**Background**

Hospitals want to find feverish visitors at the entrance without posting a nurse there. We need a temperature-screening robot: a self-driving cabinet with a touchscreen and a thermal camera on a pan and tilt head. It parks beside the entrance lane, reads foreheads, shows the result and drives itself back to charge. We expect to build 200 a year.

**Goals**

- Aim at foreheads 1.3 to 1.85 m high, from 1 m away. Look 150° to each side at 25°/s, and nod at 12°/s.
- Leave room for a lens 0.5 kg heavier.
- Keep the touch area between 0.9 and 1.35 m high, for seated and standing visitors.
- Drive at 0.7 m/s, and start over a square 4 mm sill.
- Run 7 hours at an average of 70 W, on a 24 V system.

**Constraints**

- While driving: at most 620 mm wide, 720 mm long and 1,600 mm high. Mass at most 75 kg.
- It must not fall over or break under 100 N square on the middle of the screen, or 50 N sideways or down on the camera's front. Any open service panel must bear 100 N at its free edge.
- An emergency stop, or touching a person while creeping, must stop it without help from a computer. Staff must be able to push it away when it is stopped or flat.
- Indoors, 10 to 40 °C, wiped daily with disinfectant. A drink spilt on top must not reach the electronics.
- The screen unit must fit VESA 75 mounts.
- The existing charging station has two level contact bars, 14 mm apart, centred 76 mm above the floor.
- Unit cost below €7,000; tooling below €40,000 in all.

---

**Staying upright on small wheels**

The hard loads are pushes high up. A 50 N knock at the camera, 1,370 mm up, gives 68.5 N m, or 74 with the camera looking fully up. A push of 100 N square on a screen that leans back 29° gives about 81 N m about the rear castors.

I budget 58 kg; adding up the parts gives nearer 65 kg, so I check both. Two drive wheels at one end and a single castor at the other would be simplest. The line from castor to wheel then passes only about 87 mm from the centre of mass: 569 N × 0.087 m = 50 N m, and the knock tips it over. So I put a twin-wheel castor near each corner and the drive wheels in the middle, 400 mm apart, where the robot also turns on the spot.

With four castors, rigid drive wheels would lift over a dip. Each hub motor therefore sits in a milled trailing arm that a coil spring presses down. The spring gives 1.27 N/mm × 38 mm = 48 N. Its lever of 182 mm against the axle's 130, plus the weight of motor and arm, puts about 102 N on each tyre. At a grip of 0.7 the pair pulls 143 N. A square 4 mm sill asks 245 N × 0.50 = 123 N at the front castors, or 5.2 N m per wheel; the motors are rated 6 and peak at 15. Stiffer springs would climb more but take weight off the castors.

The arm's pivot lies only 30 mm up. A pull of 72 N at the tyre then changes its load by 72 × 30 / 130 = 17 N. A pivot at axle height would make that 47 N, nearly half the grip.

A 4 mm steel base plate carries all this, and a welded frame of 20 mm square tube stands on it. The battery lies low between the wheels. A lithium iron phosphate pack of 512 Wh weighs 5 kg. Lead-acid would weigh about 15 kg and, on the heavier estimate, use up the mass limit.

**A slim neck that holds when the power goes**

The camera's axis at 1,370 mm needs 21° of upward tilt for a forehead at 1.85 m and 3° down for one at 1.3 m, both 1 m from the lens. I give it 30° up and 7.5° down; the sensor pods on top of the screen bar the way further down. The camera's back stands 30 mm from the head when level and about 26 at full downward tilt; 5 mm closer, it would leave about 21, which can crush a finger. That room costs 0.1 N m of tilt torque, 5 mm of overhang and 3 mm of height looking up.

For tilt, I take the 1.6 kg camera and cradle at the camera's middle, 155 mm out, and the heavier lens at 229 mm: 2.43 + 1.12 = 3.6 N m. A 42 mm stepper with a 5:1 belt gives 0.42 × 5 = 2.1 N m at best, and drops the camera whenever the stop circuit cuts its power. A single-start worm with a 50-tooth bronze wheel gives 0.3 × 50 × 0.35 = 5.2 N m at 15°/s. Its lead angle is 4°, so it holds itself without a brake. The same motor, worm, wheel and carrier turn the pan axis at 30°/s with 3.5 N m; starting the head in a quarter of a second takes about 0.3.

The pan motor won't fit in a slim column, so it hangs under the top plate and a hollow spindle runs up to the head. The spindle's 15 mm bore passes a network plug, which leads to 25 mm bearings of 37 mm outside diameter and a column 44 mm deep. In a sideways knock, which the worm's teeth resist, the upper bearing sees about 150 N and the lower, 283 mm below it, about 700 N. The column is an aluminium extrusion whose screw ports come with the die.

**Skins, access and the cost aim**

The cabinet has about 2.2 m² of skin. In 1.2 mm steel that is 21 kg, in 3 mm ABS 7 kg; on the heavier estimate, steel would take the robot past 75 kg. Injection tools for panels 740 to 850 mm tall would break the tooling budget at 200 a year. I thermoform them and rout the edges, which asks for 3° of draft and rounded corners. Small closed shapes are powder-printed in PA12 and need no tools. Brackets are lasered and bent, and bearing parts are milled.

ABS outgrows steel by about 1.7 mm over the front shell's 738 mm and 30 K. Most cover screws therefore pass 10 mm holes under rubber-faced washers, and the covers float 3 mm each way.

Each side is a door: a formed skin with a liner glued in, which makes a closed box. Pushed at its free edge, 394 mm from the pivot, it puts 100 × 394 / 81 = 486 N on its stop post, or about 60 MPa in the 8 mm journal. The stop's hook passes the tyre by only 4 to 5 mm with the arm fully up.

The screen stands on a bent 3 mm steel bracket. Rubber collars under the deck hug bracket and column, and a printed cover closes the bracket's channel against spills.

**Power, stopping and leads**

Battery, breaker and fuse block feed the wheel driver through a contactor. A regulator gives steady 24 V to the safety relay, scanner, fan and head motors, and a converter gives 12 V to the computer and the network switch, which feed the screen and cameras. A safety relay watches the stop button and the rubber safety edges on all four sides; it drops the contactor and the head motors with no computer between. The wheel brakes then fall in, and a standby battery releases them while a button is held.

Scanner and ultrasonic probes slow the robot to 0.15 m/s near people. An edge switches after 3 mm, and stopping in 15 more asks only 0.75 m/s² before any delay. Each 10 ms in relay and brakes costs 1.5 mm more, still to be worked out. With edges at front and rear alone, the robot could turn against a leg unfelt, so both side skirts carry the same 30 mm edge. The front edge wraps the nose's corners and the rear one spans the full width, so that the side edges' blunt ends don't lead. Nothing looks out sideways, so on the spot the robot turns at 0.34 rad/s at most: its corners, 440 mm from the middle, then move at 0.15 m/s too. A bent steel rail behind the nose keeps the front edge from folding it back.

The loom climbs a rear upright. The camera's and the tilt drive's leads go up the spindle, where they twist. Each wheel motor's lead loops beside its arm's pivot, where it hardly moves.

**Building and servicing it**

The nose's backing rail and the drive modules go on the base plate first, then battery, frame and castors. The scanner and a tested electronics shelf follow, then the top plate. Column, spindle and pan drive are built on a bench and passed up through the plate. Nose, shell, trims, doors, rim and deck come next; then screen and head, and last the skirts and rear cover. The doors and the removable rear cover give access afterwards. The camera is calibrated against a reference target.

**Check against the brief**

- Aim: met; at 1 m it reaches about 1.21 to 2.08 m. Pan ±170° at 30°/s, tilt 15°/s: met.
- Heavier lens: met, 3.6 N m of 5.2.
- Touch area: met, about 1.09 to 1.21 m, within 0.9 to 1.35.
- Speed: met, 9.42 rad/s × 0.085 m = 0.8 m/s against 0.7. The 4 mm sill: met on paper, 143 N against 123; to be tested on wet floors.
- Running time: met with a new pack, but not over its life. 512 / 70 = 7.3 h with a new pack of nominally 24 V leaves little for ageing: a loss of 5% brings it below 7 h. It needs 24 Ah instead of 20, which would do down to 80% capacity.
- Size while driving: met within 620 × 720 × 1,600 mm, about 604 × 646 × 1,419 mm over side edges, front safety edge, dock contacts and hood screws, and about 1,556 high with the camera looking fully up. Turned 90°, the camera's hood stands 96 mm outside the cabinet, so the computer turns it ahead before the robot drives off.
- Mass: met, about 65 kg of 75 on the heavier estimate.
- Push on the screen: it doesn't fall. At 65 kg, camera ahead, the castors just stay down, 86 N m against 81. At 58 kg the front ones lift and it leans about 3° until the drive arms reach their stops; then 98 N m holds it. A knock on the camera behaves alike. This is the price of the sprung wheels. It is a lean and not a fall, with a fifth in hand (98 against 81), but only an eighth with the camera looking back, which costs 1.6 kg × 9.81 × 0.46 m = 7 N m; a push test on the lightest robot, camera turned back, must show that it stays up, or it needs ballast low down. As for breaking, the screen's bracket sees about 70 MPa of its steel's 235 (11 N m on 104 × 3 mm); the camera's cradle and the worm wheels' teeth, which see about 600 N in a knock, are to be tested.
- Open service panels: 60 MPa in the doors' stop posts, which yield at about 190; the doors' glued hinges are to be tested. The small rear hatch fails: its screw heads stop it 11 mm from the pin, so 100 N at its free edge puts 15 N m on a 40 × 1.1 mm hinge leaf, about 1,900 MPa. A buffer must stop it at the free edge instead.
- Stop circuit and brake release: provided, to be tested.
- Stopping on touch: provided on every side at shoe height, to be tested, above all at the corners, where the edges end and the steel rail doesn't back the nose. The side edges make the robot 2 × (272 + 30) = 604 mm wide, within the 620.
- Disinfectant on ABS, spills and 40 °C: to be tested.
- VESA 75: missed on a flat mount. The holes fit, but the lead's collar stands 4 mm proud between them; collar and lead must move outside the pattern. The station's contacts: met, two bars 14 mm apart, centred 76 mm up.
- Cost: not costed; €7,000 a robot, and €40,000 for eight forming tools, two extrusion dies and the rest, stay open until quotes are in. Formed skins, printed small parts and one worm drive used twice serve it.

One more weak spot: the accuracy of the temperature reading rests on the bought thermal core and is unproved; it must be measured from 10 to 40 °C before release.

No robot should go among visitors until the safety edges and the camera's gap have been tried.

design.py (build123d, millimetres) builds the pieces and their assembly, and ends with product, the parts list, where each made piece names the folder of its shop programs. Its other words: bodies: what moves as one, the first standing still; joins: how the copies of a body hold; joints: a tree, each at 0 in the pose drawn; stops: copies that meet at the end of a range; couples: gears, screws, belts and cables; rolls: how it runs on the floor; springs: their two ends; cables: drawn only; order: each copy with the way it comes from, and how far; show: about six seconds of the product at work; along: threaded on before the wire is fixed; yearly: how many are made in a year; spec: the ratings, loads, sizes and flows of such a product; drives: what moves each axis; tools: tool points with their payload. Part 1 of 5:

FILE: design.py
"""Hospital temperature-screening robot: a self-driving cabinet with a touchscreen and a thermal camera on a pan and tilt head."""
import functools
import math

from build123d import *


# ================================================================ sizes

# Cabinet
WIDTH, DEPTH = 550, 580
SIDE, FRONT, BACK = WIDTH / 2, -DEPTH / 2, DEPTH / 2
WALL, DRAFT, GAP = 3, 3, 2  # of the formed covers
SKIN_OVER, GLUE_LINE = 0.1, 0.2  # room for a formed skin that comes out thick, and for adhesive
SLOPE = math.tan(math.radians(DRAFT))
CORNER, EDGE = 80, 6  # upright front corners; rounded edges
SEAM_Y = -195  # where the front shell ends
SHELL_Z = (222, 960)
VENT_Z, VENT_STEP, VENT_COLUMNS = (285, 794), 11, 27
VENT_GRADES = (6.5, 4.5)  # holes of the three middle rows, and of the two outer ones
EYE_Z, EYE_WINDOW = 496, (68, 20)  # the depth camera's window
EYE_DENT = dict(mouth=(-49, 49, -34, 17), runs=(12, 12, 21, 3), depth=12)
RIM_Z, RIM_INSET, RIM_END = (961, 989), 3, 105
COUNTERSINK = (4.5, 9.2)  # for M4
SONAR_X, SONAR_Z, SONAR_D = 11, 973, 15
DECK_Z, DECK_FRONT, DECK_CORNER, DECK_ROLL = (888, 1002), -198, 100, 120
TRIM_Y, TRIM_R, TRIM_T = (228, 262), (80, 90), 12  # inner and outer edge
DECK_RIM = (TRIM_Y[1] + 0.5, RIM_Z[1] + 0.5, TRIM_R[1])
PANEL_LOW = 107  # foot of doors, trims and rear cover
DOOR_PLAY = 4  # 2 for the frame's and the glued hinges' tolerance, 2 for the door's growth over 30 K
DOOR_TOP = RIM_Z[0] - DOOR_PLAY - 1
DOOR_DEEP, DOOR_HEEL = 13, 28  # the round at its lower front corner swings over the frame's bolts
SCOOP_Y, SCOOP_Z = (-57, 195), (286, 888)
SCOOP_DENT = dict(mouth=(-44, 0, 0, SCOOP_Z[1] - SCOOP_Z[0]), runs=(32, 2, 6, 6), depth=9)
NOSE_Z, NOSE_END, SLOT_LINER_T = (30, 185), -201, 1
BUMPER_Z, BUMPER_T, BUMPER_WRAP = (31, 55), 30, 75  # the safety edges stand out furthest but for the sprung dock contacts; degrees round the nose's corners
HATCH_Z, HATCH, HATCH_OPEN, FINGER_HOLE, HATCH_MAGNET_DOWN = 330, (160, 90), 174.5, (-58, 24), 28  # finger hole: place, diameter
HATCH_DENT = dict(mouth=(-83, 83, -48, 48), runs=(2, 2, 2, 2), depth=16)
BREAKER_X, BREAKER_CUT, SOCKET_X, SOCKET_HOLE = -20, (30, 22), 22, 16.2
STOP_BUTTON_Z, STOP_BUTTON_HOLE, FAN_Z = 775, 22.3, 620
STOP_WELL, STOP_WELL_R = dict(mouth=(-65, 65, -55, 55), runs=(20, 20, 20, 20), depth=40), 10  # takes a palm, and keeps the mushroom inside the back's face
BUTTON_X, BUTTON_LEAN, BUTTON_HOLE = 70, 45, 16.2  # reset and brake release, on the deck's roll: within reach when the back is against a wall
REAR_SONAR, DOCK_CAMERA_Z, DOCK_CAMERA_D = (150, 250), 145, 18.5
POST_D, POST_FOOT, POST_L, PAD_L, INSERT_HOLE = 16, 28, 38, 13, (5, 10)  # glued-on cover posts
COVER_HOLE, COVER_WASHER = 10, (16, 4.3, 3)  # each cover screw floats 3 every way under a rubber-faced washer, for the frame's tolerance and the cover's growth

# Doors' liners, pivots and locks
LINER_T, LINER_DEEP, LINER_DRAFT, LINER_Y, LINER_H, LINER_FLANGE, LINER_HOLE = 1.5, 25, 5, (-186, 221), DOOR_TOP - PANEL_LOW - 12, 18, 30
LINER_RIB = dict(mouth=(-35, 35, -290, 290), runs=(12, 12, 12, 12), depth=LINER_DEEP - LINER_T)
DOOR_MIDDLE, LINER_RIB_Y = (PANEL_LOW + DOOR_TOP) / 2, 15
DOOR_PIVOT, DOOR_OPEN = (255, -168), 105
DOOR_PIN_D, DOOR_JOURNAL, DOOR_PIN_L, DOOR_POST_L, DOOR_PIN_TAP, DOOR_POST_TAP = 12, (7.95, 12), 44, 25, (4, 12), (5, 11)
HINGE_BLOCK, HINGE_BORE = (26.5, 45, 10), 10
PULL_AT, LOCK_AT, LOCK_PLAY = (15, 160), (80, 158), 0.5
DOOR_STOP_R, DOOR_STOP_AT, QUADRANT_R, QUADRANT_FOOT, HOOK = 81, 95, 74, 110, (86, 13)  # hook: radius, degrees; it passes the tyre at the top of its travel
MAGNET_Y, MAGNET, MAGNET_STUD, MAGNET_LIFT = 100, (20, 6), 5, 8

# Chassis
BASE_Z, BASE_T, BASE_HALF, BASE_Y = 100, 4, 264, (-279, 283)
BASE_TOP = BASE_Z + BASE_T
TUBE, TUBE_WALL, TUBE_R = 20, 1.5, 2
FRAME_X, FRAME_Y = 210, 205
CASTOR_X, CASTOR_Y, FOOT = 200, 215, (70, 80, 4)  # the castors swing 3 mm inside the skirts
SKID_AT, SKID_POST, SKID_PAD = (128, 268), (13, 75), (25, 13, 10)
TOP_Z, TOP_T, TOP_HALF, TOP_Y = 982, 4, 255, (-262, 215)
TOP_FACE = TOP_Z + TOP_T
RIVET_NUT, RIVET_HEAD = (9, 14, 6.5), (13, 1.5)  # body, length, thread's length
RAIL_Z = (400, TOP_Z - RIVET_HEAD[1] - TUBE / 2)
RAIL_HOLES, CROSS_HOLE_X = (-150, -50, 50, 150), 60
SHEET_T = 2  # carriers, shelf, brackets and cradle
FRONT_WEB, FRONT_CARRIER_H, FRONT_POST_X = FRONT + WALL + POST_L, 100, 175
FRONT_CARRIER_Z = (VENT_Z[0], EYE_Z, VENT_Z[1])
REAR_CARRIER_Z, REAR_CARRIER_H, REAR_FLANGE, REAR_SCREW_X = (200, 470, 860), 40, 15, (-190, 0, 190)
TRIM_X, TRIM_POST_Y = FRAME_X + TUBE / 2 + SHEET_T + POST_L, sum(TRIM_Y) / 2
SPEAKER_X, EYE_SCREW_X, EYE_CAMERA = 85, 22.5, (90, 25, 25)
SKIRT_T, SKIRT_FLANGE, SKIRT_OUT, SKIRT_WING = 1.5, (36, 31), (272, 288), 20  # side, rear
SKIRT_SCREW_IN, SKIRT_SCREW_Y, SKIRT_SCREW_X = 16, (-130, 40, 130), (-150, -50, 50, 150)
EDGE_RAIL_T, EDGE_RAIL_HALF, EDGE_RAIL_BACK, EDGE_RAIL_SCREW_X = 2.5, 180, -256, (30, 95, 160)
EDGE_WING_R, EDGE_WING_WRAP, EDGE_WING_Z = 73.5, 45, (58, 94)  # the castors' wheels swing under the rail's wings
SIDE_EDGE_Y = (NOSE_END + GAP, SKIRT_OUT[1] - GAP)  # the side safety edges run from the nose to the rear one
DOCK, DOCK_Z, DOCK_SCREW_X = (110, 40, 8), 76, 45
DOCK_BODY, DOCK_SLIDE, DOCK_BAR, DOCK_PITCH, DOCK_STROKE = (62, 27, 45), (58, 23, 4), (50, 7), 14, 30  # the sprung bars stand 8 beyond the safety edge, and go in flush
MOTOR_WAY, GLAND_HOLE = (95, -146), 16.4  # the motor leads rise through the base plate beside the arms' pivots, where they hardly move
BULKHEAD_Y, BULKHEAD, BULKHEAD_SCREW_X = -197, (392, 124), (-110, -45, 45, 110)
SCANNER, SCANNER_Z, SCANNER_SCREW_X = (60, 60, 62), 154, 20
BATTERY, TRAY_T, TRAY_HALF, STRAP_W, STRAP_SCREW = (165, 240, 80), 1.5, 108, 60, (99, 18)
FOAM = (150, 50, 5)
STRAP_TOP = BATTERY[2] + 0.7 * FOAM[2]  # the strap squeezes the foam by 30%
SHELF, SHELF_LIP, SHELF_Z = (440, 380), 18, RAIL_Z[0] + TUBE / 2 + RIVET_HEAD[1]
SHELF_TOP = SHELF_Z + SHEET_T
SHELF_WAYS = {"left": (165, 0), "right": (-165, 0), "rear": (0, 152)}
UNITS = {  # place on the shelf, size, plugs, fins
    "Computer": ((-100, -124), (160, 120, 42), 9, 9), "Wheel driver": ((105, -122), (140, 95, 30), 6, 6),
    "Regulator": ((-75, -41), (96, 40, 32), 2, 2), "Converter": ((-78, 13), (72, 62, 30), 4, 4), "Network switch": ((-100, 69), (110, 44, 24), 6, 0),
    "Amplifier": ((42, -50), (66, 44, 20), 4, 2), "Contactor": ((83, 55), (48, 40, 45), 4, 0), "Charge guard": ((12, 96), (44, 40, 20), 4, 0),
    "Safety relay": ((58, 0), (96, 46, 45), 8, 0), "Fuse block": ((2, 46), (54, 36, 30), 5, 0),
    "Standby battery": ((140, -50), (66, 40, 50), 3, 0), "Sonar controller": ((162, 55), (52, 30, 18), 5, 0)}
EAR, PLUG = 14, (9, 7, 8)
BOARD, BOARD_T, BOARD_HOLES, BOARD_LIFT = (120, 80), 1.6, (110, 70), 8
POWER_BOARD_AT, MOTION_BOARD_AT = (115, 125), (-115, 134)
POWER_PLUGS = {"supply": (-50, 12), "amplifier": (-22, -30), "fan": (-6, -30), "scanner": (10, -30),
               "motion": (30, -30), "coil": (30, 30), "stop": (10, 30), "standby": (2, -18)}
MOTION_PLUGS = {"supply": (50, 0), "pan": (8, 31), "tilt": (34, 31), "pan home": (8, -31), "tilt home": (30, -31), "sonar": (-11, -31),
                "charge": (-27, -31), "stop": (-41, -31)}
MOTION_USB = (-60, 4)

# Drive
WHEEL_D, WHEEL_W, WHEEL_X = 170, 46, 200
AXLE_Z, AXLE_D, AXLE_FLAT = WHEEL_D / 2, 16, 6.5
ARM_X, ARM_W, ARM_L, ARM_SWING, PIVOT_Z = 150, 30, 130, 5, 30  # a low pivot: the tyre's pull hardly lifts the arm
ARM_RISE = AXLE_Z - PIVOT_Z
ARM_BOSS, ARM_TOP, ARM_SEAT, ARM_TAIL = 12, ARM_RISE + 6, 27, (201, 22, 12)  # tail: end, top, underside
AXLE_CAP, AXLE_SCREW = (ARM_W, 50, 10), 17
LUG, LUG_SCREW, LUG_GAP, LUG_WEB = (12, 36), 11, ARM_W + 2.2, 25
LUG_PITCH, LUG_HALF = LUG_GAP + LUG[0], LUG_GAP / 2 + LUG[0]
LEAD_CLIP_AT, LEAD_CLIP_LIFT, LEAD_FALL = (64, 21), 20, 18  # the motor's lead falls at this angle along the arm to its clip
PIVOT_D, PIVOT_BUSH = 10, 12
SPRING_AT, SPRING_D, SPRING_WIRE, SPRING_FITTED, SPRING_FREE, SPRING_COILS = 182, 26, 2, 50, 88, 9
SPRING_SEAT, GUIDE_SLOT = (27, 2), (13, 22)
GUIDE_D, GUIDE_L, GUIDE_HEAD, GUIDE_TAP = 12, 78.5, (20, 3), (6, 16)
BUFFER, BUMP_L, DROOP_L = (19, 11.6), 33.5, 4

# Screen
SCREEN_AT, SCREEN_LEAN = (0, -201, 1143), 29
SCREEN, SCREEN_R, SCREEN_WALL = (260, 192, 24), 14, 2.5
PICTURE, PICTURE_UP, WINDOW_BEVEL, BEZEL_T = (209, 131), 10, 7, 4
DISPLAY, DISPLAY_TAPE = (226, 148, 6), (8, 0.6)  # tape: width, thickness
SCREEN_BOSSES = [(x, y) for x in (-121, 121) for y in (-82, 0, 82)]
VESA = 75  # VESA MIS-D 75
SCREEN_WAY = (20, 24)  # for its lead, in the back and in the stand
POD_X, POD_W, POD_SCREW = {"Face camera": -44, "Code reader": 32}, 40, 12
POD_SIDE = {"Face camera": [(-2, 0), (8, 23), (-4, 30), (-32, 22), (-23, 0)], "Code reader": [(-2, 0), (6, 36), (-10, 44), (-34, 30), (-23, 0)]}
STAND_W, STAND_T, STAND_Y, STAND_KNEE, STAND_SCREW_X = 176, 3, (-160, -135), 1050, (-66, -32, 32, 66)
STAND_SIDES, SCREEN_WAY_Y, COVER_WALL = (TOP_FACE + 7, STAND_KNEE - 5), STAND_Y[1] - 8, 2
COLLAR_T, COLLAR_W, COLLAR_GRIP = 3, 12, 0.3  # rubber collars under the deck

# Column
PAN_Y = 130
COLUMN, COLUMN_WALL, COLUMN_REAR, COLUMN_R, COLUMN_TOP = (96, 44), 2.5, 4, 3, 1258
PORTS, PORT_TAP = (78, 26), 20
COLUMN_DOWELS, DOWEL_BEAD = [(-24, -17), (24, -17)], 9  # in both milled ends: they hold the two bearing seats in line
CAP_T, CAP_SEAT, DUST_LIP, COUNTERBORE = 12, 9, 26, (11, 6.5)
BOX, BOX_Z, BOX_WALL, BOX_SCREWS = (80, 44, 154), 1081, 2, (60, 130)
MODEM, MODEM_WAY_X, MODEM_WAY = ((84, 46, 18), 1, 2), 34, (21, 1029)
PLUG_WAY = 15  # passes an RJ45 plug

# Worm drive of pan and tilt, about the wheel's middle
MODULE, TEETH, WORM_D, BACKLASH = 1, 50, 14, 0.1
LEAD = math.pi * MODULE
CENTRES = (MODULE * TEETH + WORM_D) / 2
GEAR_FACE, GEAR_RIM, GEAR_BORE, GEAR_HUB, GEAR_SET, SET_FLAT, SET_FLAT_W = 10, 53.5, 22, (32, 17), 11, 1, 8
KEY, KEYWAY, GEAR_KEY = (4, 14), (2.5, 1.8), 6  # DIN 6885 A: side, length; depth in shaft, in hub; its middle in the wheel
FLAG_R, FLAG_TIP = 20, -17
MOUNT = 22  # from the wheel's middle to the plate that carries the drive
MOTOR_AT, WORM_THREAD, WORM_HUB, WORM_SET, WORM_NECK = 30, (21, 39), (7, 15.5), 11.5, 11
CARRIER_PLATE, CARRIER_LUG, CARRIER_WEB, CARRIER_REACH = 5, (51, 57), (20, 28), (21, 13.5)
CARRIER_PILOT = 22.1
CARRIER_SLIP = 4.05  # over its pairs of pressed dowels: room for their pitch, within the worm's backlash
CARRIER_BOLTS, CARRIER_DOWELS = ([(x, -CENTRES - sum(CARRIER_WEB) / 2) for x in row] for row in ((-12, 18), (-3, 26)))
WORM_BEARING, WORM_FLANGE, WORM_TAP = (8, 22, 7), (25, 1.5), (5, 12)
WORM_BEARING_AT = CARRIER_LUG[1] + WORM_FLANGE[1] - WORM_BEARING[2]
SENSOR, SENSOR_SCREW_R, STOP_R = (17, 8, 4), 30, 22.2  # the flag meets a stop pin just past each end of the range
KEEPER, KEEPER_SCREW_X, KEEPER_BORE = (42, 28, 4), 16.5, 18
PAN_HOME, TILT_HOME, TILT_STOPS = 0, 25, (17, -40)
TIGHT, DOWEL_HOLE, TILT_PLAY = 0.01, 3.98, 0.3  # of pressed rings; 0.03 under an m6 dowel; the left tilt bearing floats in its seat
PAN_BEARING, PAN_SHOULDER, TILT_BEARING, TILT_SHOULDER = (25, 37, 7), 34.5, (12, 28, 8), 24
PLATE_T, PLATE_SIDE, PLATE_BOLTS = 12, [(68, 28), (68, -10), (48, -64)], [(59, 16), (40, -54)]
WAVE_WASHER = (31, 36.6, 0.4, 1.7)  # bore, outside, sheet, fitted height; 3.8 high when free. The seat centres it on the outer ring
PAN_GEAR_Z = TOP_Z - PLATE_T - MOUNT
SPINDLE_D, SPINDLE_BORE, SPINDLE_TOP = 28, PLUG_WAY, 1293
UPPER_BEARING_Z = COLUMN_TOP + CAP_SEAT - WAVE_WASHER[3] - PAN_BEARING[2]

# Head
TILT_Y, TILT_Z = 52, 1370
HEAD_W, HEAD_WALL, HEAD_FLANK, HEAD_SEAM = 96, 2, 3.2, 1331
HEAD_FRONT, HEAD_BROW = 15, 37  # the brow is round about the tilt axis, so the camera's back keeps a finger's 25 mm from it
HEAD_SIDE = [(106, 1272, 5), (152, 1272, 5), (152, 1298, 5), (134, 1368, 5), (56, 1407, 5), (HEAD_FRONT, 1407, HEAD_BROW), (HEAD_FRONT, 1308, 5)]
ARM_SLOT, LEAD_SLOT = (6, 1382), (8, 1395)  # width, top: too narrow for a finger
HEAD_SCREWS = [(127, 1290), (96, 1346)]
HEAD_MARK_Y, HEAD_MARK = TILT_Y + 4, ((24, 0.6), (12, 1.4))  # a stepped round recess over each tilt bearing: diameters and depths
SEAM_NOTCH_Y, SEAM_NOTCH = (HEAD_FRONT, 136), (48, 6, 1.4)  # in each flank, at both ends of the seam
HEAD_BASE_Y, HEAD_BASE_Z, HEAD_BASE_SCREWS = (106, 148), (1275, 1299), [(112, 1284), (143, 1284)]
CHEEK_T, HEAD_WAY = 10, 16
CHEEK = [(32, 1308), (106, 1277), (148, 1277), (148, 1298), (112, 1326), (90, 1386), (62, 1400), (40, 1393), (30, 1375)]
TRAY_W, TRAY_Y, TRAY_Z, TRAY_FLOOR_END, TENON = 80, (-154, 5), (1315, 1334), -25, 8
FLANGE, FLANGE_PITCH, FLANGE_FIT = (38, 5), 13, 0.05  # between tilt shaft and cradle
CAMERA, CAMERA_R, CAMERA_WALL, CAMERA_Y = (100, 66, 140), 27, 2.5, -27  # a finger's 25 mm from the head, even at full downward tilt
CAMERA_PORTS, CAMERA_TAP, CAMERA_PAD = (78, 42), 9, (44, 7)
CAMERA_FEET = [(x, y) for x in (-15, 15) for y in (-135, -55)]
FACE_T, FACE_EDGE, FACE_SINK, BACK_T = 10, 1, (6, 3.5), 12
LENS_X, WINDOW, WINDOW_SEAT, APERTURE = 22, (32, 2), (32.2, 3), 28
OPTICS, OPTICS_POSTS, OPTICS_GAP, MODULE_SCREW = (76, 50), (16, 38), 40, 9
CAMERA_BOARD, CAMERA_BOARD_Z, CAMERA_BOARD_HOLES, CAMERA_BOARD_LIFT = (44, 60), 64, (32, 48), 10
GAP_PAD, GAP_PAD_FITTED, RJ45, CAMERA_LEAD = (24, 30, 1.5), 1.2, (16, 21, 13.5), (14, 0)
HOOD_Y, HOOD_T, HOOD_CROWN, HOOD_R, HOOD_ANGLE, HOOD_LIFT, HOOD_SCREW_Y = (-241, -21), 1.5, 16, 64, 46, 10, (-98, -67)

# Bought units, to their data sheets
CASTOR_D, CASTOR_W, CASTOR_H, CASTOR_OFF, CASTOR_TRACK, CASTOR_AXLE = 75, 25, 100, 22, 45, 8
CASTOR_PLATE, CASTOR_PT, CASTOR_HX, CASTOR_HY, CASTOR_RACE = (77, 67), 2.5, 61.5, 51.5, (50, 9)
STEPPER_S, STEPPER_L, STEPPER_P, STEPPER_PILOT, STEPPER_CAPS = 42.3, 40, 31, 22, (8, 9)
STEPPER_D, STEPPER_SL, STEPPER_FLAT, STEPPER_LEADS = 5, 24, 4.5, (0, -33, -34.6)
SPEAKER_W, SPEAKER_CUT, SPEAKER_PITCH, SPEAKER_TRAY, SPEAKER_MAGNET, SPEAKER_TAGS = 78, 73, 63, 20, (50, 22, 8), (0, -33, -21.25)
FAN_S, FAN_T, FAN_P, FAN_BORE, FAN_HUB, FAN_LEADS = 80, 25, 71.5, 76.4, 35, (0, -52, 0.7)
ESTOP_D, ESTOP_COLLAR, ESTOP_HEAD, ESTOP_RISE, ESTOP_THREAD, ESTOP_DEEP, ESTOP_PANEL = 22, (29.5, 11), (40, 19), 39, 13, 47, 2
GX_THREAD, GX_FRONT, GX_BACK, GX_INSIDE, GX_PINS = 16, 11.5, 7.5, 13.2, 7.6
CIRCLIP_GROOVE, CIRCLIP_T = 23.9, 1.2
CLINCH = {3: (4.2, 6.3, 1.5), 4: (5.4, 7.9, 2), 5: (6.4, 8.7, 2)}  # shank, body, height
DOWEL, LUG_DOWEL_L, DUCT = (4, 20), 12, (80, 25, 210)
DOWEL_SLIP = 4.1  # holes that are reamed in a jig go over a pair of pressed dowels with room for their pitch
GLAND_D, GLAND_THREAD, GLAND_FLATS, GLAND_H, GLAND_NUT = 16, 12, 19, 23, (22, 5)
MOTOR_LEAD_D, P_CLIP_W, P_CLIP_T, P_CLIP_REACH, P_CLIP_END = 8, 10, 1.2, 12, 5
LOCK_D, LOCK_FLAT, LOCK_L, LOCK_HEAD, LOCK_PLUG, LOCK_NUT, LOCK_PANEL, LOCK_CAM, LOCK_GRIP = 19, 16, 30, (23, 2.5), 13, (22, 3), 2, (40, 16, 2), 30.2
PULL_CUT, PULL_DEEP, PULL_LIP = (64, 36), 20, 12
HINGE_L, HINGE_W, HINGE_T, HINGE_KNUCKLE, HINGE_PIN, HINGE_HOLES = 40, 40, 1.1, 4.6, 2.4, (22.6, 24)
BUTTON_D, BUTTON_HEAD, BUTTON_CAP, BUTTON_THREAD, BUTTON_DEEP, BUTTON_TABS = 16, (18, 2), 12, 15, 26, 7
HUB_RIM, HUB_STATOR, HUB_STACK, HUB_SLOTS, HUB_POLES, HUB_BEARING, HUB_AXLE_END = 135, (70, 112), (-10, 14), 27, 30, (17, 35, 10), 61
BATTERY_PLUGS = {"load": (-27, 100), "charge": (15, 100), "data": (-6, 100)}
BREAKER_DEEP, SONAR_L, DOCK_CAMERA_L, SCANNER_PLUG, EYE_PLUG, DISPLAY_BOARD = 38, 18, 22, 14, 8, (50, 40, 5)
BUMPER_LEAD, SIDE_LEAD, BUMPER_HOLE = (70, -248), (205, 125), 5
CABLE_BUSH, SCREEN_BUSH = (9, 16), (16, 10)  # hole, length
SHELF_GROMMET, LEAD_GROMMET, SPLIT_GROMMET = (40, 32, 46), (12, 8, 16), (16, 5, 20)  # a grommet's hole, bore and outside

UP, DOWN, LEFT, RIGHT, AHEAD, BEHIND = (0, 0, 1), (0, 0, -1), (1, 0, 0), (-1, 0, 0), (0, -1, 0), (0, 1, 0)
SIDES = (1, -1)  # the robot's left, then its right
ON_TOP, BELOW = (Align.CENTER, Align.CENTER, Align.MIN), (Align.CENTER, Align.CENTER, Align.MAX)


# ================================================================ helpers

def on(way, *points):
    """Places whose z points along way: where a screw's head bears, or a hole begins."""
    return [Plane(p, (0, way[0], 0) if way[0] else (1, 0, 0), way).location for p in points]


def along(places, by):
    return [at * Pos(0, 0, by) for at in places]


def behind(places, by):
    """Where the nuts of these screws bear."""
    return [at * Rot(180, 0, 0) for at in along(places, -by)]


def grid(dx, dy):
    return [(x * dx / 2, y * dy / 2) for x in (-1, 1) for y in (-1, 1)]


def polar(r, degrees):
    return r * math.cos(math.radians(degrees)), r * math.sin(math.radians(degrees))


def holes(places, d, depth):
    with Locations(*places):
        Cylinder(d / 2, depth, align=BELOW, mode=Mode.SUBTRACT)


def seat(place, d, depth):
    """A bored seat with its lead-in."""
    holes([place], d, depth)
    with Locations(place):
        Cone(d / 2, d / 2 + 0.5, 0.5, align=BELOW, mode=Mode.SUBTRACT)


def countersunk(places):
    with Locations(*places):
        CounterSinkHole(COUNTERSINK[0] / 2, COUNTERSINK[1] / 2, TOP_T, 90)


def block(x, y, z, mode=Mode.ADD):
    with Locations((min(x), min(y), min(z))):
        Box(abs(x[1] - x[0]), abs(y[1] - y[0]), abs(z[1] - z[0]), align=Align.MIN, mode=mode)


def outline(*corners):
    """A face through corners (x, y) or (x, y, radius)."""
    with BuildSketch() as shape:
        with BuildLine():
            Polyline([c[:2] for c in corners], close=True)
        make_face()
        for x, y, r in (c for c in corners if len(c) == 3):
            fillet(shape.vertices().sort_by_distance((x, y, 0))[0], r)
    return shape.sketch if shape.face().normal_at().Z > 0 else Sketch([-shape.face()])


def folded(points, t):
    """The section of a sheet that lies to the left of the line through points, bent to an inside radius of t."""
    points = [Vector(p) for p in points]
    lefts = [Vector(0, 0, 1).cross(b - a).normalized() for a, b in zip(points, points[1:])]
    near, far = [], []
    for p, a, b in zip(points, lefts[:1] + lefts, lefts + lefts[-1:]):
        q, turn = p + (a + b) * t / (1 + a.dot(b)), a.cross(b).Z
        radii = [(), ()] if abs(turn) < 1e-6 else [(2 * t,), (t,)] if turn > 0 else [(t,), (2 * t,)]
        near.append((p.X, p.Y, *radii[0]))
        far.append((q.X, q.Y, *radii[1]))
    return outline(*near, *far[::-1])


def turned(profile, mode=Mode.ADD):
    """Revolves corners (diameter, z) about z."""
    with BuildSketch(Plane.XZ) as half:
        add(outline(*[(d / 2, z) for d, z in profile]))
    revolve(half.sketch, Axis.Z, mode=mode)


def dent(place, wall, mouth, runs, depth):
    """A formed pocket, as seen wall below the outer skin. runs: how far each of its four sides leans in."""
    with BuildPart() as pocket:
        for z in (-depth - wall, 1):
            a, b, c, d = (-z * run / depth - wall * math.hypot(run, depth) / depth for run in runs)
            with BuildSketch(Plane.XY.offset(z)):
                with Locations((mouth[0] + a, mouth[2] + c)):
                    Rectangle(mouth[1] - b - mouth[0] - a, mouth[3] - d - mouth[2] - c, align=Align.MIN)
        loft(ruled=True)
        fillet(pocket.edges().filter_by(lambda e: e.center().Z < 0.9), 2.5 + wall)
    return place * pocket.part


def round_mouths(skin, wall):
    fillet([e for mouth in skin.inner_wires() for e in mouth.edges()], 3.5 - wall)


# ================================================================ places

CORNERS = [(s, t) for t in (-1, 1) for s in SIDES]
castors = [Pos(s * CASTOR_X, t * CASTOR_Y, BASE_Z) * Rot(0, 0, -90) for s, t in CORNERS]
castor_wheels = [at * on((0, s, 0), (-CASTOR_OFF, s * CASTOR_TRACK / 2, CASTOR_D / 2 - CASTOR_H))[0] for at in castors for s in SIDES]
frame_bolts = on(UP, *[(s * CASTOR_X + x, t * CASTOR_Y + y, BASE_TOP + FOOT[2]) for s, t in CORNERS for x, y in grid(CASTOR_HY, CASTOR_HX)])  # each holds castor and foot
castor_nuts = behind(frame_bolts, FOOT[2] + BASE_T + CASTOR_PT)
feet = [Pos(s * CASTOR_X, t * CASTOR_Y, BASE_TOP) * Rot(0, 0, 90 + 90 * t) for s, t in CORNERS]
uprights = [Pos(s * FRAME_X, t * FRAME_Y, BASE_TOP + FOOT[2]) for s, t in CORNERS]
skid_screws = [Pos(s * SKID_AT[0], t * SKID_AT[1], BASE_TOP) for s, t in CORNERS]
skids = along(skid_screws, -BASE_T - SKID_POST[1])
cross_rails = on(LEFT, *[(0, t * FRAME_Y, z) for z in RAIL_Z for t in (-1, 1)])
side_rails = [Pos(s * FRAME_X, 0, z) for z in RAIL_Z for s in SIDES]
top_bolts = on(UP, *[(s * FRAME_X, y, TOP_FACE) for s in SIDES for y in RAIL_HOLES], *[(s * CROSS_HOLE_X, FRAME_Y, TOP_FACE) for s in SIDES])
shelf_bolts = on(UP, *[(s * FRAME_X, y, SHELF_TOP) for s in SIDES for y in RAIL_HOLES[::3]])
rail_nuts = along(shelf_bolts, -SHEET_T - RIVET_HEAD[1]) + along(top_bolts, -TOP_T - RIVET_HEAD[1])
duct = Pos(DUCT[0] / 2 - FRAME_X - TUBE / 2 + TUBE_R, FRAME_Y - TUBE / 2 - DUCT[1] / 2, 620)

arms = [Pos(s * ARM_X, -ARM_L, PIVOT_Z) for s in SIDES]
wheels = [on((-s, 0, 0), (s * WHEEL_X, 0, AXLE_Z))[0] for s in SIDES]
hub_bearings = [wheel * Pos(0, 0, z) for wheel in wheels for z in (-20, 15)]
lug_screws = [arm * Pos(x, y, BASE_TOP - PIVOT_Z) for arm in arms for x, y in grid(LUG_PITCH, 2 * LUG_SCREW)]
lug_dowels = [arm * Pos(k * LUG_PITCH / 2, 0, BASE_TOP - PIVOT_Z) for arm in arms for k in SIDES]
arm_bushes = [arm * on((k, 0, 0), (k * ARM_W / 2, 0, 0))[0] for arm in arms for k in SIDES]
pivot_clips = [arm * on((k, 0, 0), (k * (LUG_HALF + 0.1), 0, 0))[0] for arm in arms for k in SIDES]
axle_caps = [arm * Pos(0, ARM_L, ARM_RISE + AXLE_FLAT) for arm in arms]
axle_screws = [at * Pos(0, k * AXLE_SCREW, AXLE_CAP[2]) for at in axle_caps for k in SIDES]
guides = [Pos(s * ARM_X, SPRING_AT - ARM_L, BASE_Z) for s in SIDES]
guide_screws = along(guides, BASE_T)
clip_holes = [on((-s, 0, 0), (-s * ARM_W / 2, *LEAD_CLIP_AT))[0] for s in SIDES]  # in both faces, so that one arm fits either side
clip_posts = [arm * hole for arm, hole in zip(arms, clip_holes)]
lead_clips = [Plane(at.position, (0, *polar(1, LEAD_FALL - 90)), Plane(at).z_dir).location for at in along(clip_posts, LEAD_CLIP_LIFT)]
glands = [Pos(s * MOTOR_WAY[0], MOTOR_WAY[1], BASE_TOP) for s in SIDES]

strap_screws = on(UP, *[(x, y, BASE_TOP + 2 * TRAY_T) for x, y in grid(2 * STRAP_SCREW[0], 2 * STRAP_SCREW[1])])
bulkhead_screws = on(UP, *[(x, BULKHEAD_Y + 17, BASE_TOP + SHEET_T) for x in BULKHEAD_SCREW_X])
scanner_screws = on(BEHIND, *[(s * SCANNER_SCREW_X, BULKHEAD_Y + SHEET_T, SCANNER_Z) for s in SIDES])
side_skirt_screws = on(DOWN, *[(s * (SKIRT_OUT[0] - SKIRT_SCREW_IN), y, BASE_Z - SKIRT_T) for s in SIDES for y in SKIRT_SCREW_Y])
rear_skirt_screws = on(DOWN, *[(x, SKIRT_OUT[1] - SKIRT_SCREW_IN, BASE_Z - SKIRT_T) for x in SKIRT_SCREW_X])
side_edges = [on((s, 0, 0), (s * SKIRT_OUT[0], sum(SIDE_EDGE_Y) / 2, sum(BUMPER_Z) / 2))[0] for s in SIDES]
nose_wall = Pos(0, FRONT + WALL + SKIN_OVER, NOSE_Z[0]) * Rot(-DRAFT, 0, 0)  # z runs up its inner face
edge_rail_screws = on(DOWN, *[(s * x, -SKID_AT[1], BASE_Z - EDGE_RAIL_T) for s in SIDES for x in EDGE_RAIL_SCREW_X])
dock, = on(BEHIND, (0, SKIRT_OUT[1], DOCK_Z))
dock_screws = on(AHEAD, *[(s * DOCK_SCREW_X, SKIRT_OUT[1] - SKIRT_T, DOCK_Z) for s in SIDES])

unit_screws = on(UP, *[(x + s * (size[0] + EAR) / 2, y, SHELF_TOP + SHEET_T) for (x, y), size, *_ in UNITS.values() for s in SIDES])
board_posts = on(UP, *[(x + dx, y + dy, SHELF_TOP) for x, y in (POWER_BOARD_AT, MOTION_BOARD_AT) for dx, dy in grid(*BOARD_HOLES)])
board_screws = along(board_posts, BOARD_LIFT + BOARD_T)
standoff_nuts = behind(board_posts, SHEET_T)
bracket_grommet, = on(BEHIND, (BUMPER_LEAD[0], BULKHEAD_Y + SHEET_T, SCANNER_Z))
speakers = on(AHEAD, *[(s * SPEAKER_X, FRONT_WEB, VENT_Z[1]) for s in SIDES])
speaker_screws = [at * Pos(x, y, 0.8) for at in speakers for x, y in grid(SPEAKER_PITCH, SPEAKER_PITCH)]
eye_screws = on(BEHIND, *[(s * EYE_SCREW_X, FRONT_WEB + SHEET_T, EYE_Z) for s in SIDES])
sonars = [Pos(s * SONAR_X, FRONT + RIM_INSET + (SONAR_Z - RIM_Z[0]) * SLOPE, SONAR_Z) * Rot(90 - DRAFT, 0, 0) for s in SIDES]
rear_sonars = on(BEHIND, *[(s * REAR_SONAR[0], BACK, REAR_SONAR[1]) for s in SIDES])
dock_camera, = on(BEHIND, (0, BACK, DOCK_CAMERA_Z))

# A post's origin is the middle of its glued foot; its screw comes along its z.
shell_posts = on(BEHIND, *[(s * FRONT_POST_X, FRONT + WALL, z) for z in FRONT_CARRIER_Z for s in SIDES])
trim_posts = [on((-s, 0, 0), (s * TRIM_X, TRIM_POST_Y, z))[0] for s in SIDES for z in REAR_CARRIER_Z[::2]]
magnet_posts = [on((-s, 0, 0), (s * (SIDE - WALL), MAGNET_Y, RAIL_Z[0]))[0] for s in SIDES]
cover_posts = shell_posts + trim_posts + magnet_posts
deck_pads = on(DOWN, *[(s * 150, y, DECK_Z[1] - WALL) for s in SIDES for y in (-115, 150)])
NOSE_POST_L = NOSE_Z[1] - WALL - BASE_TOP
nose_posts = on(DOWN, *[(s * x, y, NOSE_Z[1] - WALL) for s in SIDES for x, y in ((110, -245), (246, -216))])
post_inserts = along(cover_posts, POST_L) + along(deck_pads, PAD_L) + along(nose_posts, NOSE_POST_L)
post_screws = along(shell_posts + trim_posts, POST_L + SHEET_T)
deck_screws, nose_screws = along(deck_pads, PAD_L + TOP_T), along(nose_posts, NOSE_POST_L + BASE_T)
rim_screws = on(UP, *[(s * 236, y, RIM_Z[1]) for s in SIDES for y in (-85, 85)])
rear_screws = on(BEHIND, *[(x, BACK, z) for z in REAR_CARRIER_Z for x in REAR_SCREW_X])
cover_washers = post_screws + deck_screws + nose_screws + rear_screws
rear_fan = on(AHEAD, (0, BACK - WALL, FAN_Z))[0]
fan_screws = on(BEHIND, *[(x, BACK, FAN_Z + z) for x, z in grid(FAN_P, FAN_P)])
stop_button, = on(BEHIND, (0, BACK - STOP_WELL["depth"], STOP_BUTTON_Z))
ROLL_Y = BACK - (DECK_Z[1] - DECK_Z[0]) * SLOPE - DECK_ROLL * math.tan(math.radians(45 - DRAFT / 2))
buttons = [Pos(s * BUTTON_X, ROLL_Y, DECK_Z[1] - DECK_ROLL) * Rot(-BUTTON_LEAN, 0, 0) * Pos(0, 0, DECK_ROLL) for s in SIDES]  # reset, brake release
button_nuts = behind(buttons, DECK_ROLL - math.sqrt((DECK_ROLL - WALL) ** 2 - (BUTTON_HEAD[0] / 2) ** 2))  # their flats bear in the roll's hollow
breaker, = on(BEHIND, (BREAKER_X, BACK - HATCH_DENT["depth"], HATCH_Z))
charge_socket, = on(BEHIND, (SOCKET_X, BACK - HATCH_DENT["depth"] - WALL, HATCH_Z))
hatch, = on(BEHIND, (0, BACK + SKIN_OVER - SHEET_T, HATCH_Z))
hatch_hinge, hatch_post = on(BEHIND, (HATCH[0] / 2 + 1, BACK + SKIN_OVER, HATCH_Z), (0, BACK - HATCH_DENT["depth"], HATCH_Z - HATCH_MAGNET_DOWN))
hatch_screws = [hatch_hinge * Pos(x, y, HINGE_T) for x, y in grid(*HINGE_HOLES)]  # two in the hatch, two in the cover
hatch_nuts = behind(hatch_screws[:2], HINGE_T + SHEET_T) + behind(hatch_screws[2:], HINGE_T + SKIN_OVER + WALL)

# Each door stands on its lower post and is steadied by its upper pin. A second post meets the hook of its quadrant, and the lock's cam goes behind a third.
door_pins = on(DOWN, *[(s * DOOR_PIVOT[0], DOOR_PIVOT[1], TOP_Z) for s in SIDES])
LOCK_POST = (SIDE - LOCK_GRIP + LOCK_PLAY + DOOR_JOURNAL[0] / 2, LOCK_AT[0])
door_posts = on(UP, *[(s * x, y, BASE_TOP) for x, y, _ in (Vector(DOOR_PIVOT), Vector(DOOR_PIVOT) + polar(DOOR_STOP_R, DOOR_STOP_AT), Vector(LOCK_POST)) for s in SIDES])
door_pin_screws, door_post_screws = behind(door_pins, TOP_T), behind(door_posts, BASE_T)
upper_bushes = [at * Rot(180, 0, 0) for at in along(door_pins, DOOR_PIN_L - DOOR_JOURNAL[1] + DOOR_PLAY + 1)]
lower_bushes = [at * Rot(180, 0, 0) for at in along(door_posts[:2], DOOR_POST_L - DOOR_JOURNAL[1] + 1)]
hinge_blocks, quadrants = ([Pos(at.position) * Rot(0, 180 * k, 0) for k, at in enumerate(along(bushes, -HINGE_BLOCK[2] / 2))] for bushes in (upper_bushes, lower_bushes))
liners = [Pos(s * (SIDE - WALL), 0, DOOR_MIDDLE) * Rot(0, 90 - 90 * s, 0) for s in SIDES]
magnet_standoffs = along(magnet_posts, POST_L) + [hatch_post]
locks = [Plane((s * (SIDE + SKIN_OVER), *LOCK_AT), DOWN, (s, 0, 0)).location for s in SIDES]
pulls = [on((s, 0, 0), (s * SIDE, *PULL_AT))[0] for s in SIDES]

screen = Pos(SCREEN_AT) * Rot(90 - SCREEN_LEAN, 0, 0)  # z points out of the screen
screen_screws = on(DOWN, *[(x, y, -SCREEN[2]) for x, y in SCREEN_BOSSES])
vesa = on(DOWN, *[(x, y, -SCREEN[2]) for x, y in grid(VESA, VESA)])
pods = {name: on(BEHIND, (x, SCREEN[1] / 2, -SCREEN[2] / 2))[0] for name, x in POD_X.items()}
pod_screws = [at * Pos(s * POD_SCREW, 0, -SCREEN_WALL) * Rot(180, 0, 0) for at in pods.values() for s in SIDES]
stand_nuts = on(UP, *[(x, STAND_Y[1] - 10, TOP_FACE + STAND_T) for x in STAND_SCREW_X])
stand_screws = behind(stand_nuts, STAND_T + TOP_T)
stand_grommet = Pos(0, (sum(STAND_Y) + STAND_T) / 2, STAND_SIDES[1])

COLUMN_BACK = PAN_Y + COLUMN[1] / 2
column_bolts = on(DOWN, *[(x, PAN_Y + y, TOP_Z - PLATE_T + COUNTERBORE[1]) for x, y in grid(*PORTS)])
plate_bolts = on(UP, *[(s * x, PAN_Y + y, TOP_FACE) for x, y in PLATE_BOLTS for s in SIDES])
cap_screws = on(UP, *[(x, PAN_Y + y, COLUMN_TOP + CAP_T - COUNTERBORE[1]) for x, y in grid(*PORTS)])
column_dowels = [at for way, z in ((DOWN, TOP_Z), (UP, COLUMN_TOP)) for at in on(way, *[(x, PAN_Y + y, z) for x, y in COLUMN_DOWELS])]
modem_box, = on(BEHIND, (0, COLUMN_BACK, BOX_Z))
box_screws = [Pos(x, y, 4) for x, y in grid(*BOX_SCREWS)]
modem_screws = [Pos(0, s * (MODEM[0][0] + EAR) / 2, SHEET_T) for s in SIDES]
cable_bushes = [Pos(*BUMPER_LEAD, BASE_TOP), *[Pos(s * SIDE_LEAD[0], SIDE_LEAD[1], BASE_TOP) for s in SIDES]]  # for the leads of front and side safety edges
modem_bush, = on(BEHIND, (MODEM_WAY[0], COLUMN_BACK, MODEM_WAY[1]))
screen_bush = Pos(0, SCREEN_WAY_Y, TOP_FACE)

# The two worm drives: z along the wheel's axis, the worm at -y, its motor at +x.
pan_drive = Plane((0, PAN_Y, PAN_GEAR_Z), RIGHT, DOWN).location
tilt_drive = Plane((0, TILT_Y, TILT_Z), BEHIND, LEFT).location
worm_drives = [(pan_drive, PAN_HOME), (tilt_drive, TILT_HOME)]
motor = Plane((MOTOR_AT, -CENTRES, 0), UP, RIGHT).location
motor_holes = on(UP, *[(x, y, CARRIER_PLATE) for x, y in grid(STEPPER_P, STEPPER_P)])
keeper_holes = [Pos(s * KEEPER_SCREW_X, 0, CARRIER_LUG[1] + KEEPER[2]) for s in SIDES]
motors = [at * motor for at, _ in worm_drives]
worms = [at * motor * Rot(0, 0, TEETH * (home + 90) + 90) for at, home in worm_drives]
gears = [at * Rot(0, 0, home) for at, home in worm_drives]
motor_screws = [at * hole for at in motors for hole in motor_holes]
worm_sets = [at * on(BEHIND, (0, STEPPER_FLAT - STEPPER_D / 2 + 4, WORM_SET))[0] for at in worms]
gear_sets = [at * on(BEHIND, (0, GEAR_BORE / 2 - SET_FLAT + 6, GEAR_SET))[0] for at in gears]
sensor_screw = Pos(SENSOR_SCREW_R, 0, SENSOR[2] - MOUNT)
pan_stops = on(UP, (*polar(STOP_R, PAN_HOME + 180), -MOUNT))
tilt_stops = on(UP, *[(*polar(STOP_R, TILT_HOME + angle), -MOUNT) for angle in TILT_STOPS])
stop_pins = [pan_drive * at for at in pan_stops] + [tilt_drive * at for at in tilt_stops]
carrier_bolts = on(UP, *[(x, y, MOUNT) for x, y in CARRIER_BOLTS])
dowel_holes = [on((0, 0, s), *[(x, y, s * MOUNT) for x, y in CARRIER_DOWELS]) for s in SIDES]  # in the carrier's two sides
carrier_dowels = [pan_drive * at for at in dowel_holes[1]] + [tilt_drive * at for side in dowel_holes[::-1] for at in side]
worm_washers = along(worms, WORM_BEARING_AT + WORM_BEARING[2])
pan_bearings = [Pos(0, PAN_Y, z) for z in (TOP_Z - PAN_BEARING[2], UPPER_BEARING_Z)]
tilt_bearings = [on((s, 0, 0), (s * MOUNT, TILT_Y, TILT_Z))[0] for s in SIDES]
HEAD_SET_Z = (HEAD_BASE_Z[0] + SPINDLE_TOP) / 2
head_set, = on(BEHIND, (0, PAN_Y + PAN_BEARING[0] / 2 - SET_FLAT + 6, HEAD_SET_Z))
keys = [at * Plane((0, KEYWAY[0] - d / 2, z), UP, AHEAD).location  # each on the floor of its seat, opposite the set screw
        for at, d, z in ((gears[0], GEAR_BORE, GEAR_KEY), (gears[1], GEAR_BORE, GEAR_KEY), (Pos(0, PAN_Y, 0), PAN_BEARING[0], HEAD_SET_Z))]
cheek_screws = [on((s, 0, 0), (s * (MOUNT + CHEEK_T), y, z))[0] for s in SIDES for y, z in HEAD_BASE_SCREWS]
head_screws = [on((s, 0, 0), (s * (MOUNT + CHEEK_T + 3), y, z))[0] for y, z in HEAD_SCREWS for s in SIDES]
SHAFT_TENON = TRAY_W / 2 - SHEET_T - FLANGE[1]
flanges = [gears[1] * Rot(turn, 0, 0) * Pos(0, 0, SHAFT_TENON) for turn in (0, 180)]
flange_holes = [Pos(*polar(FLANGE_PITCH, angle), FLANGE[1]) for angle in (-60, 60, 180)]
flange_screws = [at * hole for at in flanges for hole in along(flange_holes, SHEET_T)]
cradle_washers = along(flanges, FLANGE[1])

camera, = on(AHEAD, (0, CAMERA_Y, TILT_Z))  # z points along the line of sight
camera_feet = on(UP, *[(x, y, TRAY_Z[0] + SHEET_T) for x, y in CAMERA_FEET])
camera_screws = [at * Rot(180, 0, 0) for at in along(camera_feet, -SHEET_T)]
hood_spacers = on(UP, *[(0, y, TILT_Z + CAMERA[1] / 2) for y in HOOD_SCREW_Y])
face_screws = on(UP, *[(x, y, CAMERA[2] + FACE_T - FACE_SINK[1]) for x, y in grid(*CAMERA_PORTS)])
back_screws = on(DOWN, *[(x, y, -4) for x, y in grid(*CAMERA_PORTS)])
lenses = [Pos(s * LENS_X, 0, 0) for s in SIDES]
OPTICS_Z, WINDOW_Z = CAMERA[2] - OPTICS_GAP, CAMERA[2] + FACE_T - WINDOW_SEAT[1]
CAMERA_LIFT = TILT_Z - CAMERA[1] / 2 - TRAY_Z[0] - SHEET_T
optics_posts = on(DOWN, *[(x, y, CAMERA[2]) for x, y in grid(*OPTICS_POSTS)])
optics_screws = along(optics_posts, OPTICS_GAP + SHEET_T)
camera_floor, = on(BEHIND, (0, CAMERA_PAD[1] - CAMERA[1] / 2, CAMERA_BOARD_Z))  # the board lies over the housing's thick floor, which takes its heat
camera_posts = [camera_floor * Pos(x, y) for x, y in grid(*CAMERA_BOARD_HOLES)]
floor_screws = behind(camera_posts, CAMERA_PAD[1])
module_screws = on(DOWN, *[(s * LENS_X, k * MODULE_SCREW, OPTICS_Z - SHEET_T) for s in SIDES for k in SIDES])


# ================================================================ covers
# Each formed cover is its body less the same body a wall smaller, which is also its forming tool.

def channel(face_y, rim_y, radius, wall, past):
    """Plan of a cover that spans the robot's width, with drafted sides that end at rim_y."""
    way = math.copysign(1, rim_y - face_y)
    half = lambda y: SIDE - wall + (y - rim_y) * way * SLOPE
    near, far = face_y + way * wall, rim_y + way * past
    return outline((-half(far), far), (-half(near), near, radius - wall), (half(near), near, radius - wall), (half(far), far))


def shell_body(wall=0, past=0):
    with BuildPart() as body:
        with BuildSketch(Plane.XY.offset(SHELL_Z[0] - past)):
            add(channel(FRONT, SEAM_Y, CORNER, wall, past))
        extrude(amount=SHELL_Z[1] - SHELL_Z[0] + 2 * past)
        add(dent(on(AHEAD, (0, FRONT, EYE_Z))[0], wall, **EYE_DENT), mode=Mode.SUBTRACT)
        round_mouths(body.faces().sort_by(Axis.Y)[0], wall)
    return body.part


def vent_holes():
    """(x, z, diameter): five staggered rows to a field."""
    for z in VENT_Z:
        for row in range(-2, 3):
            for column in range(row % 2, VENT_COLUMNS, 2):
                yield (column - (VENT_COLUMNS - 1) / 2) * VENT_STEP, z + row * VENT_STEP, VENT_GRADES[abs(row) // 2]

def make_front_shell():
    with BuildPart() as shell:
        add(shell_body())
        add(shell_body(WALL, 5), mode=Mode.SUBTRACT)
        with BuildSketch(Plane.XZ.offset(-FRONT + 1)):
            for d in VENT_GRADES:
                with Locations([(x, z) for x, z, size in vent_holes() if size == d]):
                    Circle(d / 2)
            with Locations((0, EYE_Z)):
                RectangleRounded(*EYE_WINDOW, 3.5)
        extrude(amount=-20, mode=Mode.SUBTRACT)
    return shell.part


def cap_body(z, inset, end, edge, wall=0, past=0):
    """The rim's or the nose's body: the cabinet's front outline, drafted upwards. It runs on behind its end."""
    shrink = inset + wall - past * SLOPE
    with BuildPart() as body:
        with BuildSketch(Plane.XY.offset(z[0] - past)):
            half, r = SIDE - shrink, CORNER - shrink
            add(outline((-half, FRONT + shrink, r), (half, FRONT + shrink, r), (half, end + 45, 20), (-half, end + 45, 20)))
        extrude(amount=z[1] - z[0] - wall + past, taper=DRAFT)
        fillet(body.faces().sort_by(Axis.Z)[-1].edges(), edge - wall)
    return body.part


def rim_body(wall=0, past=0):
    return cap_body(RIM_Z, RIM_INSET, RIM_END, 4, wall, past)


def stand_slot():
    with Locations((0, sum(STAND_Y) / 2)):
        RectangleRounded(STAND_W + 3, STAND_Y[1] - STAND_Y[0] + 3, 3.5)


def make_rim():
    with BuildPart() as rim:
        add(rim_body())
        add(rim_body(WALL, 5), mode=Mode.SUBTRACT)
        split(bisect_by=Plane.XZ.offset(-RIM_END), keep=Keep.TOP)
        with BuildSketch(Plane.XY.offset(RIM_Z[1])):
            stand_slot()
        extrude(amount=-WALL, mode=Mode.SUBTRACT)
        holes([at * Rot(180, 0, 0) for at in deck_pads], POST_D + 4, PAD_L)
        holes(along(top_bolts + plate_bolts, WALL), 13, WALL)
        countersunk(rim_screws)
        holes(along(sonars, 1), SONAR_D, WALL + 2)
    return rim.part


def nose_body(wall=0, past=0):
    return cap_body(NOSE_Z, 0, SEAM_Y, EDGE, wall, past)


def make_nose():
    """The front of the chassis; the scanner looks out over it."""
    with BuildPart() as nose:
        add(nose_body())
        add(nose_body(WALL, 5), mode=Mode.SUBTRACT)
        split(bisect_by=Plane.XZ.offset(-NOSE_END), keep=Keep.TOP)
        with BuildSketch(Plane.XY.offset(NOSE_Z[1])):
            add(nose_notches())
        extrude(amount=-WALL, mode=Mode.SUBTRACT)
        holes(on(AHEAD, (BUMPER_LEAD[0], FRONT, sum(BUMPER_Z) / 2)), BUMPER_HOLE, 3 * WALL)  # the safety edge's lead
    return nose.part


def nose_notches():
    """Room for the scanner and the front uprights"""
    with BuildSketch() as notches:
        with Locations((0, BULKHEAD_Y)):
            RectangleRounded(SCANNER[0] + 6, 2 * SCANNER[1] + 6, 6)
        with Locations(*[(s * FRAME_X, TUBE / 2 - FRAME_Y) for s in SIDES]):
            RectangleRounded(TUBE + 8, 2 * TUBE + 8, 6)
    return notches.sketch


def make_slot_liner():
    """The matt floor of the scanner's slot, which keeps glare from its window."""
    with BuildPart() as liner:
        extrude(nose_body().faces().sort_by(Axis.Z)[-1], SLOT_LINER_T)
        split(bisect_by=Plane.XZ.offset(-NOSE_END), keep=Keep.TOP)
        with BuildSketch(Plane.XY.offset(NOSE_Z[1])):
            add(nose_notches())
        extrude(amount=SLOT_LINER_T, mode=Mode.SUBTRACT)
    return liner.part


def deck_body(wall=0, past=0):
    skirt = 20  # the body is drawn this much lower, then cut
    low, top = DECK_Z[0] - skirt, DECK_Z[1] - wall
    half, front, rear = SIDE - wall + skirt * SLOPE, DECK_FRONT + wall - (DECK_Z[1] - low) * SLOPE, BACK - wall + skirt * SLOPE
    with BuildPart() as body:
        with BuildSketch(Plane.XY.offset(low)):
            r = DECK_CORNER + DECK_FRONT - front
            add(outline((-half, front, r), (half, front, r), (half, DEPTH), (-half, DEPTH)))
        extrude(amount=top - low + 1, taper=DRAFT)
        with BuildSketch(Plane.YZ):
            add(outline((FRONT, low), (rear, low), (rear - (top - low) * SLOPE, top, DECK_ROLL - wall), (FRONT, top)))
        extrude(amount=WIDTH, both=True, mode=Mode.INTERSECT)
        skin = body.faces().filter_by(lambda f: abs(f.normal_at().X) < 0.01 and f.normal_at().Z > -0.5 and f.normal_at().Y > -0.5)
        fillet([e for f in skin for e in f.edges() if abs(e.center().X) > 1 or e.center().Y < 0], EDGE - wall)
        split(bisect_by=Plane.XY.offset(DECK_Z[0] - past), keep=Keep.TOP)
    return body.part


def under_deck():
    """The side view of all that lies inside the deck's rim."""
    rear, top, radius = DECK_RIM
    return outline((FRONT, PANEL_LOW), (rear, PANEL_LOW), (rear, top, radius), (FRONT, top))


def make_deck():
    with BuildPart() as deck:
        add(deck_body())
        add(deck_body(WALL, 5), mode=Mode.SUBTRACT)
        with BuildSketch(Plane.YZ):
            add(under_deck())
        extrude(amount=WIDTH, both=True, mode=Mode.SUBTRACT)
        with BuildSketch(Plane.XY.offset(DECK_Z[1])):
            stand_slot()
            with Locations((0, PAN_Y)):
                RectangleRounded(COLUMN[0] + 2, COLUMN[1] + 2, COLUMN_R + 1)
        extrude(amount=-WALL, mode=Mode.SUBTRACT)
        holes(along(buttons, 1), BUTTON_HOLE, 2 * WALL)
    return deck.part


def collar(width, depth, front, rear):
    """Stuck under the deck, it hugs what passes through and keeps spills out. front, rear: that piece's corner radii"""
    x, y = width / 2 - COLLAR_GRIP, depth / 2 - COLLAR_GRIP
    with BuildPart() as seal:
        with BuildSketch():
            RectangleRounded(width + 2 * COLLAR_W, depth + 2 * COLLAR_W, COLLAR_W)
            add(outline((-x, -y, front), (x, -y, front), (x, y, rear), (-x, y, rear)), mode=Mode.SUBTRACT)
        extrude(amount=COLLAR_T)
    return seal.part


def make_column_collar():
    return collar(*COLUMN, COLUMN_R, COLUMN_R)


def make_stand_collar():
    return collar(STAND_W, STAND_Y[1] - STAND_Y[0], 2 * STAND_T, 0.5)


def make_trim():
    """Carries the rim on round the deck's roll and down the side."""
    with BuildPart() as trim:
        with BuildSketch(Plane.YZ):
            start = RIM_END + 0.5
            add(outline((start, RIM_Z[0]), (TRIM_Y[0], RIM_Z[0], TRIM_R[0]), (TRIM_Y[0], PANEL_LOW), (TRIM_Y[1], PANEL_LOW), (TRIM_Y[1], RIM_Z[1], TRIM_R[1] - 0.5), (start, RIM_Z[1])))
        extrude(amount=TRIM_T / 2, both=True)
    return trim.part
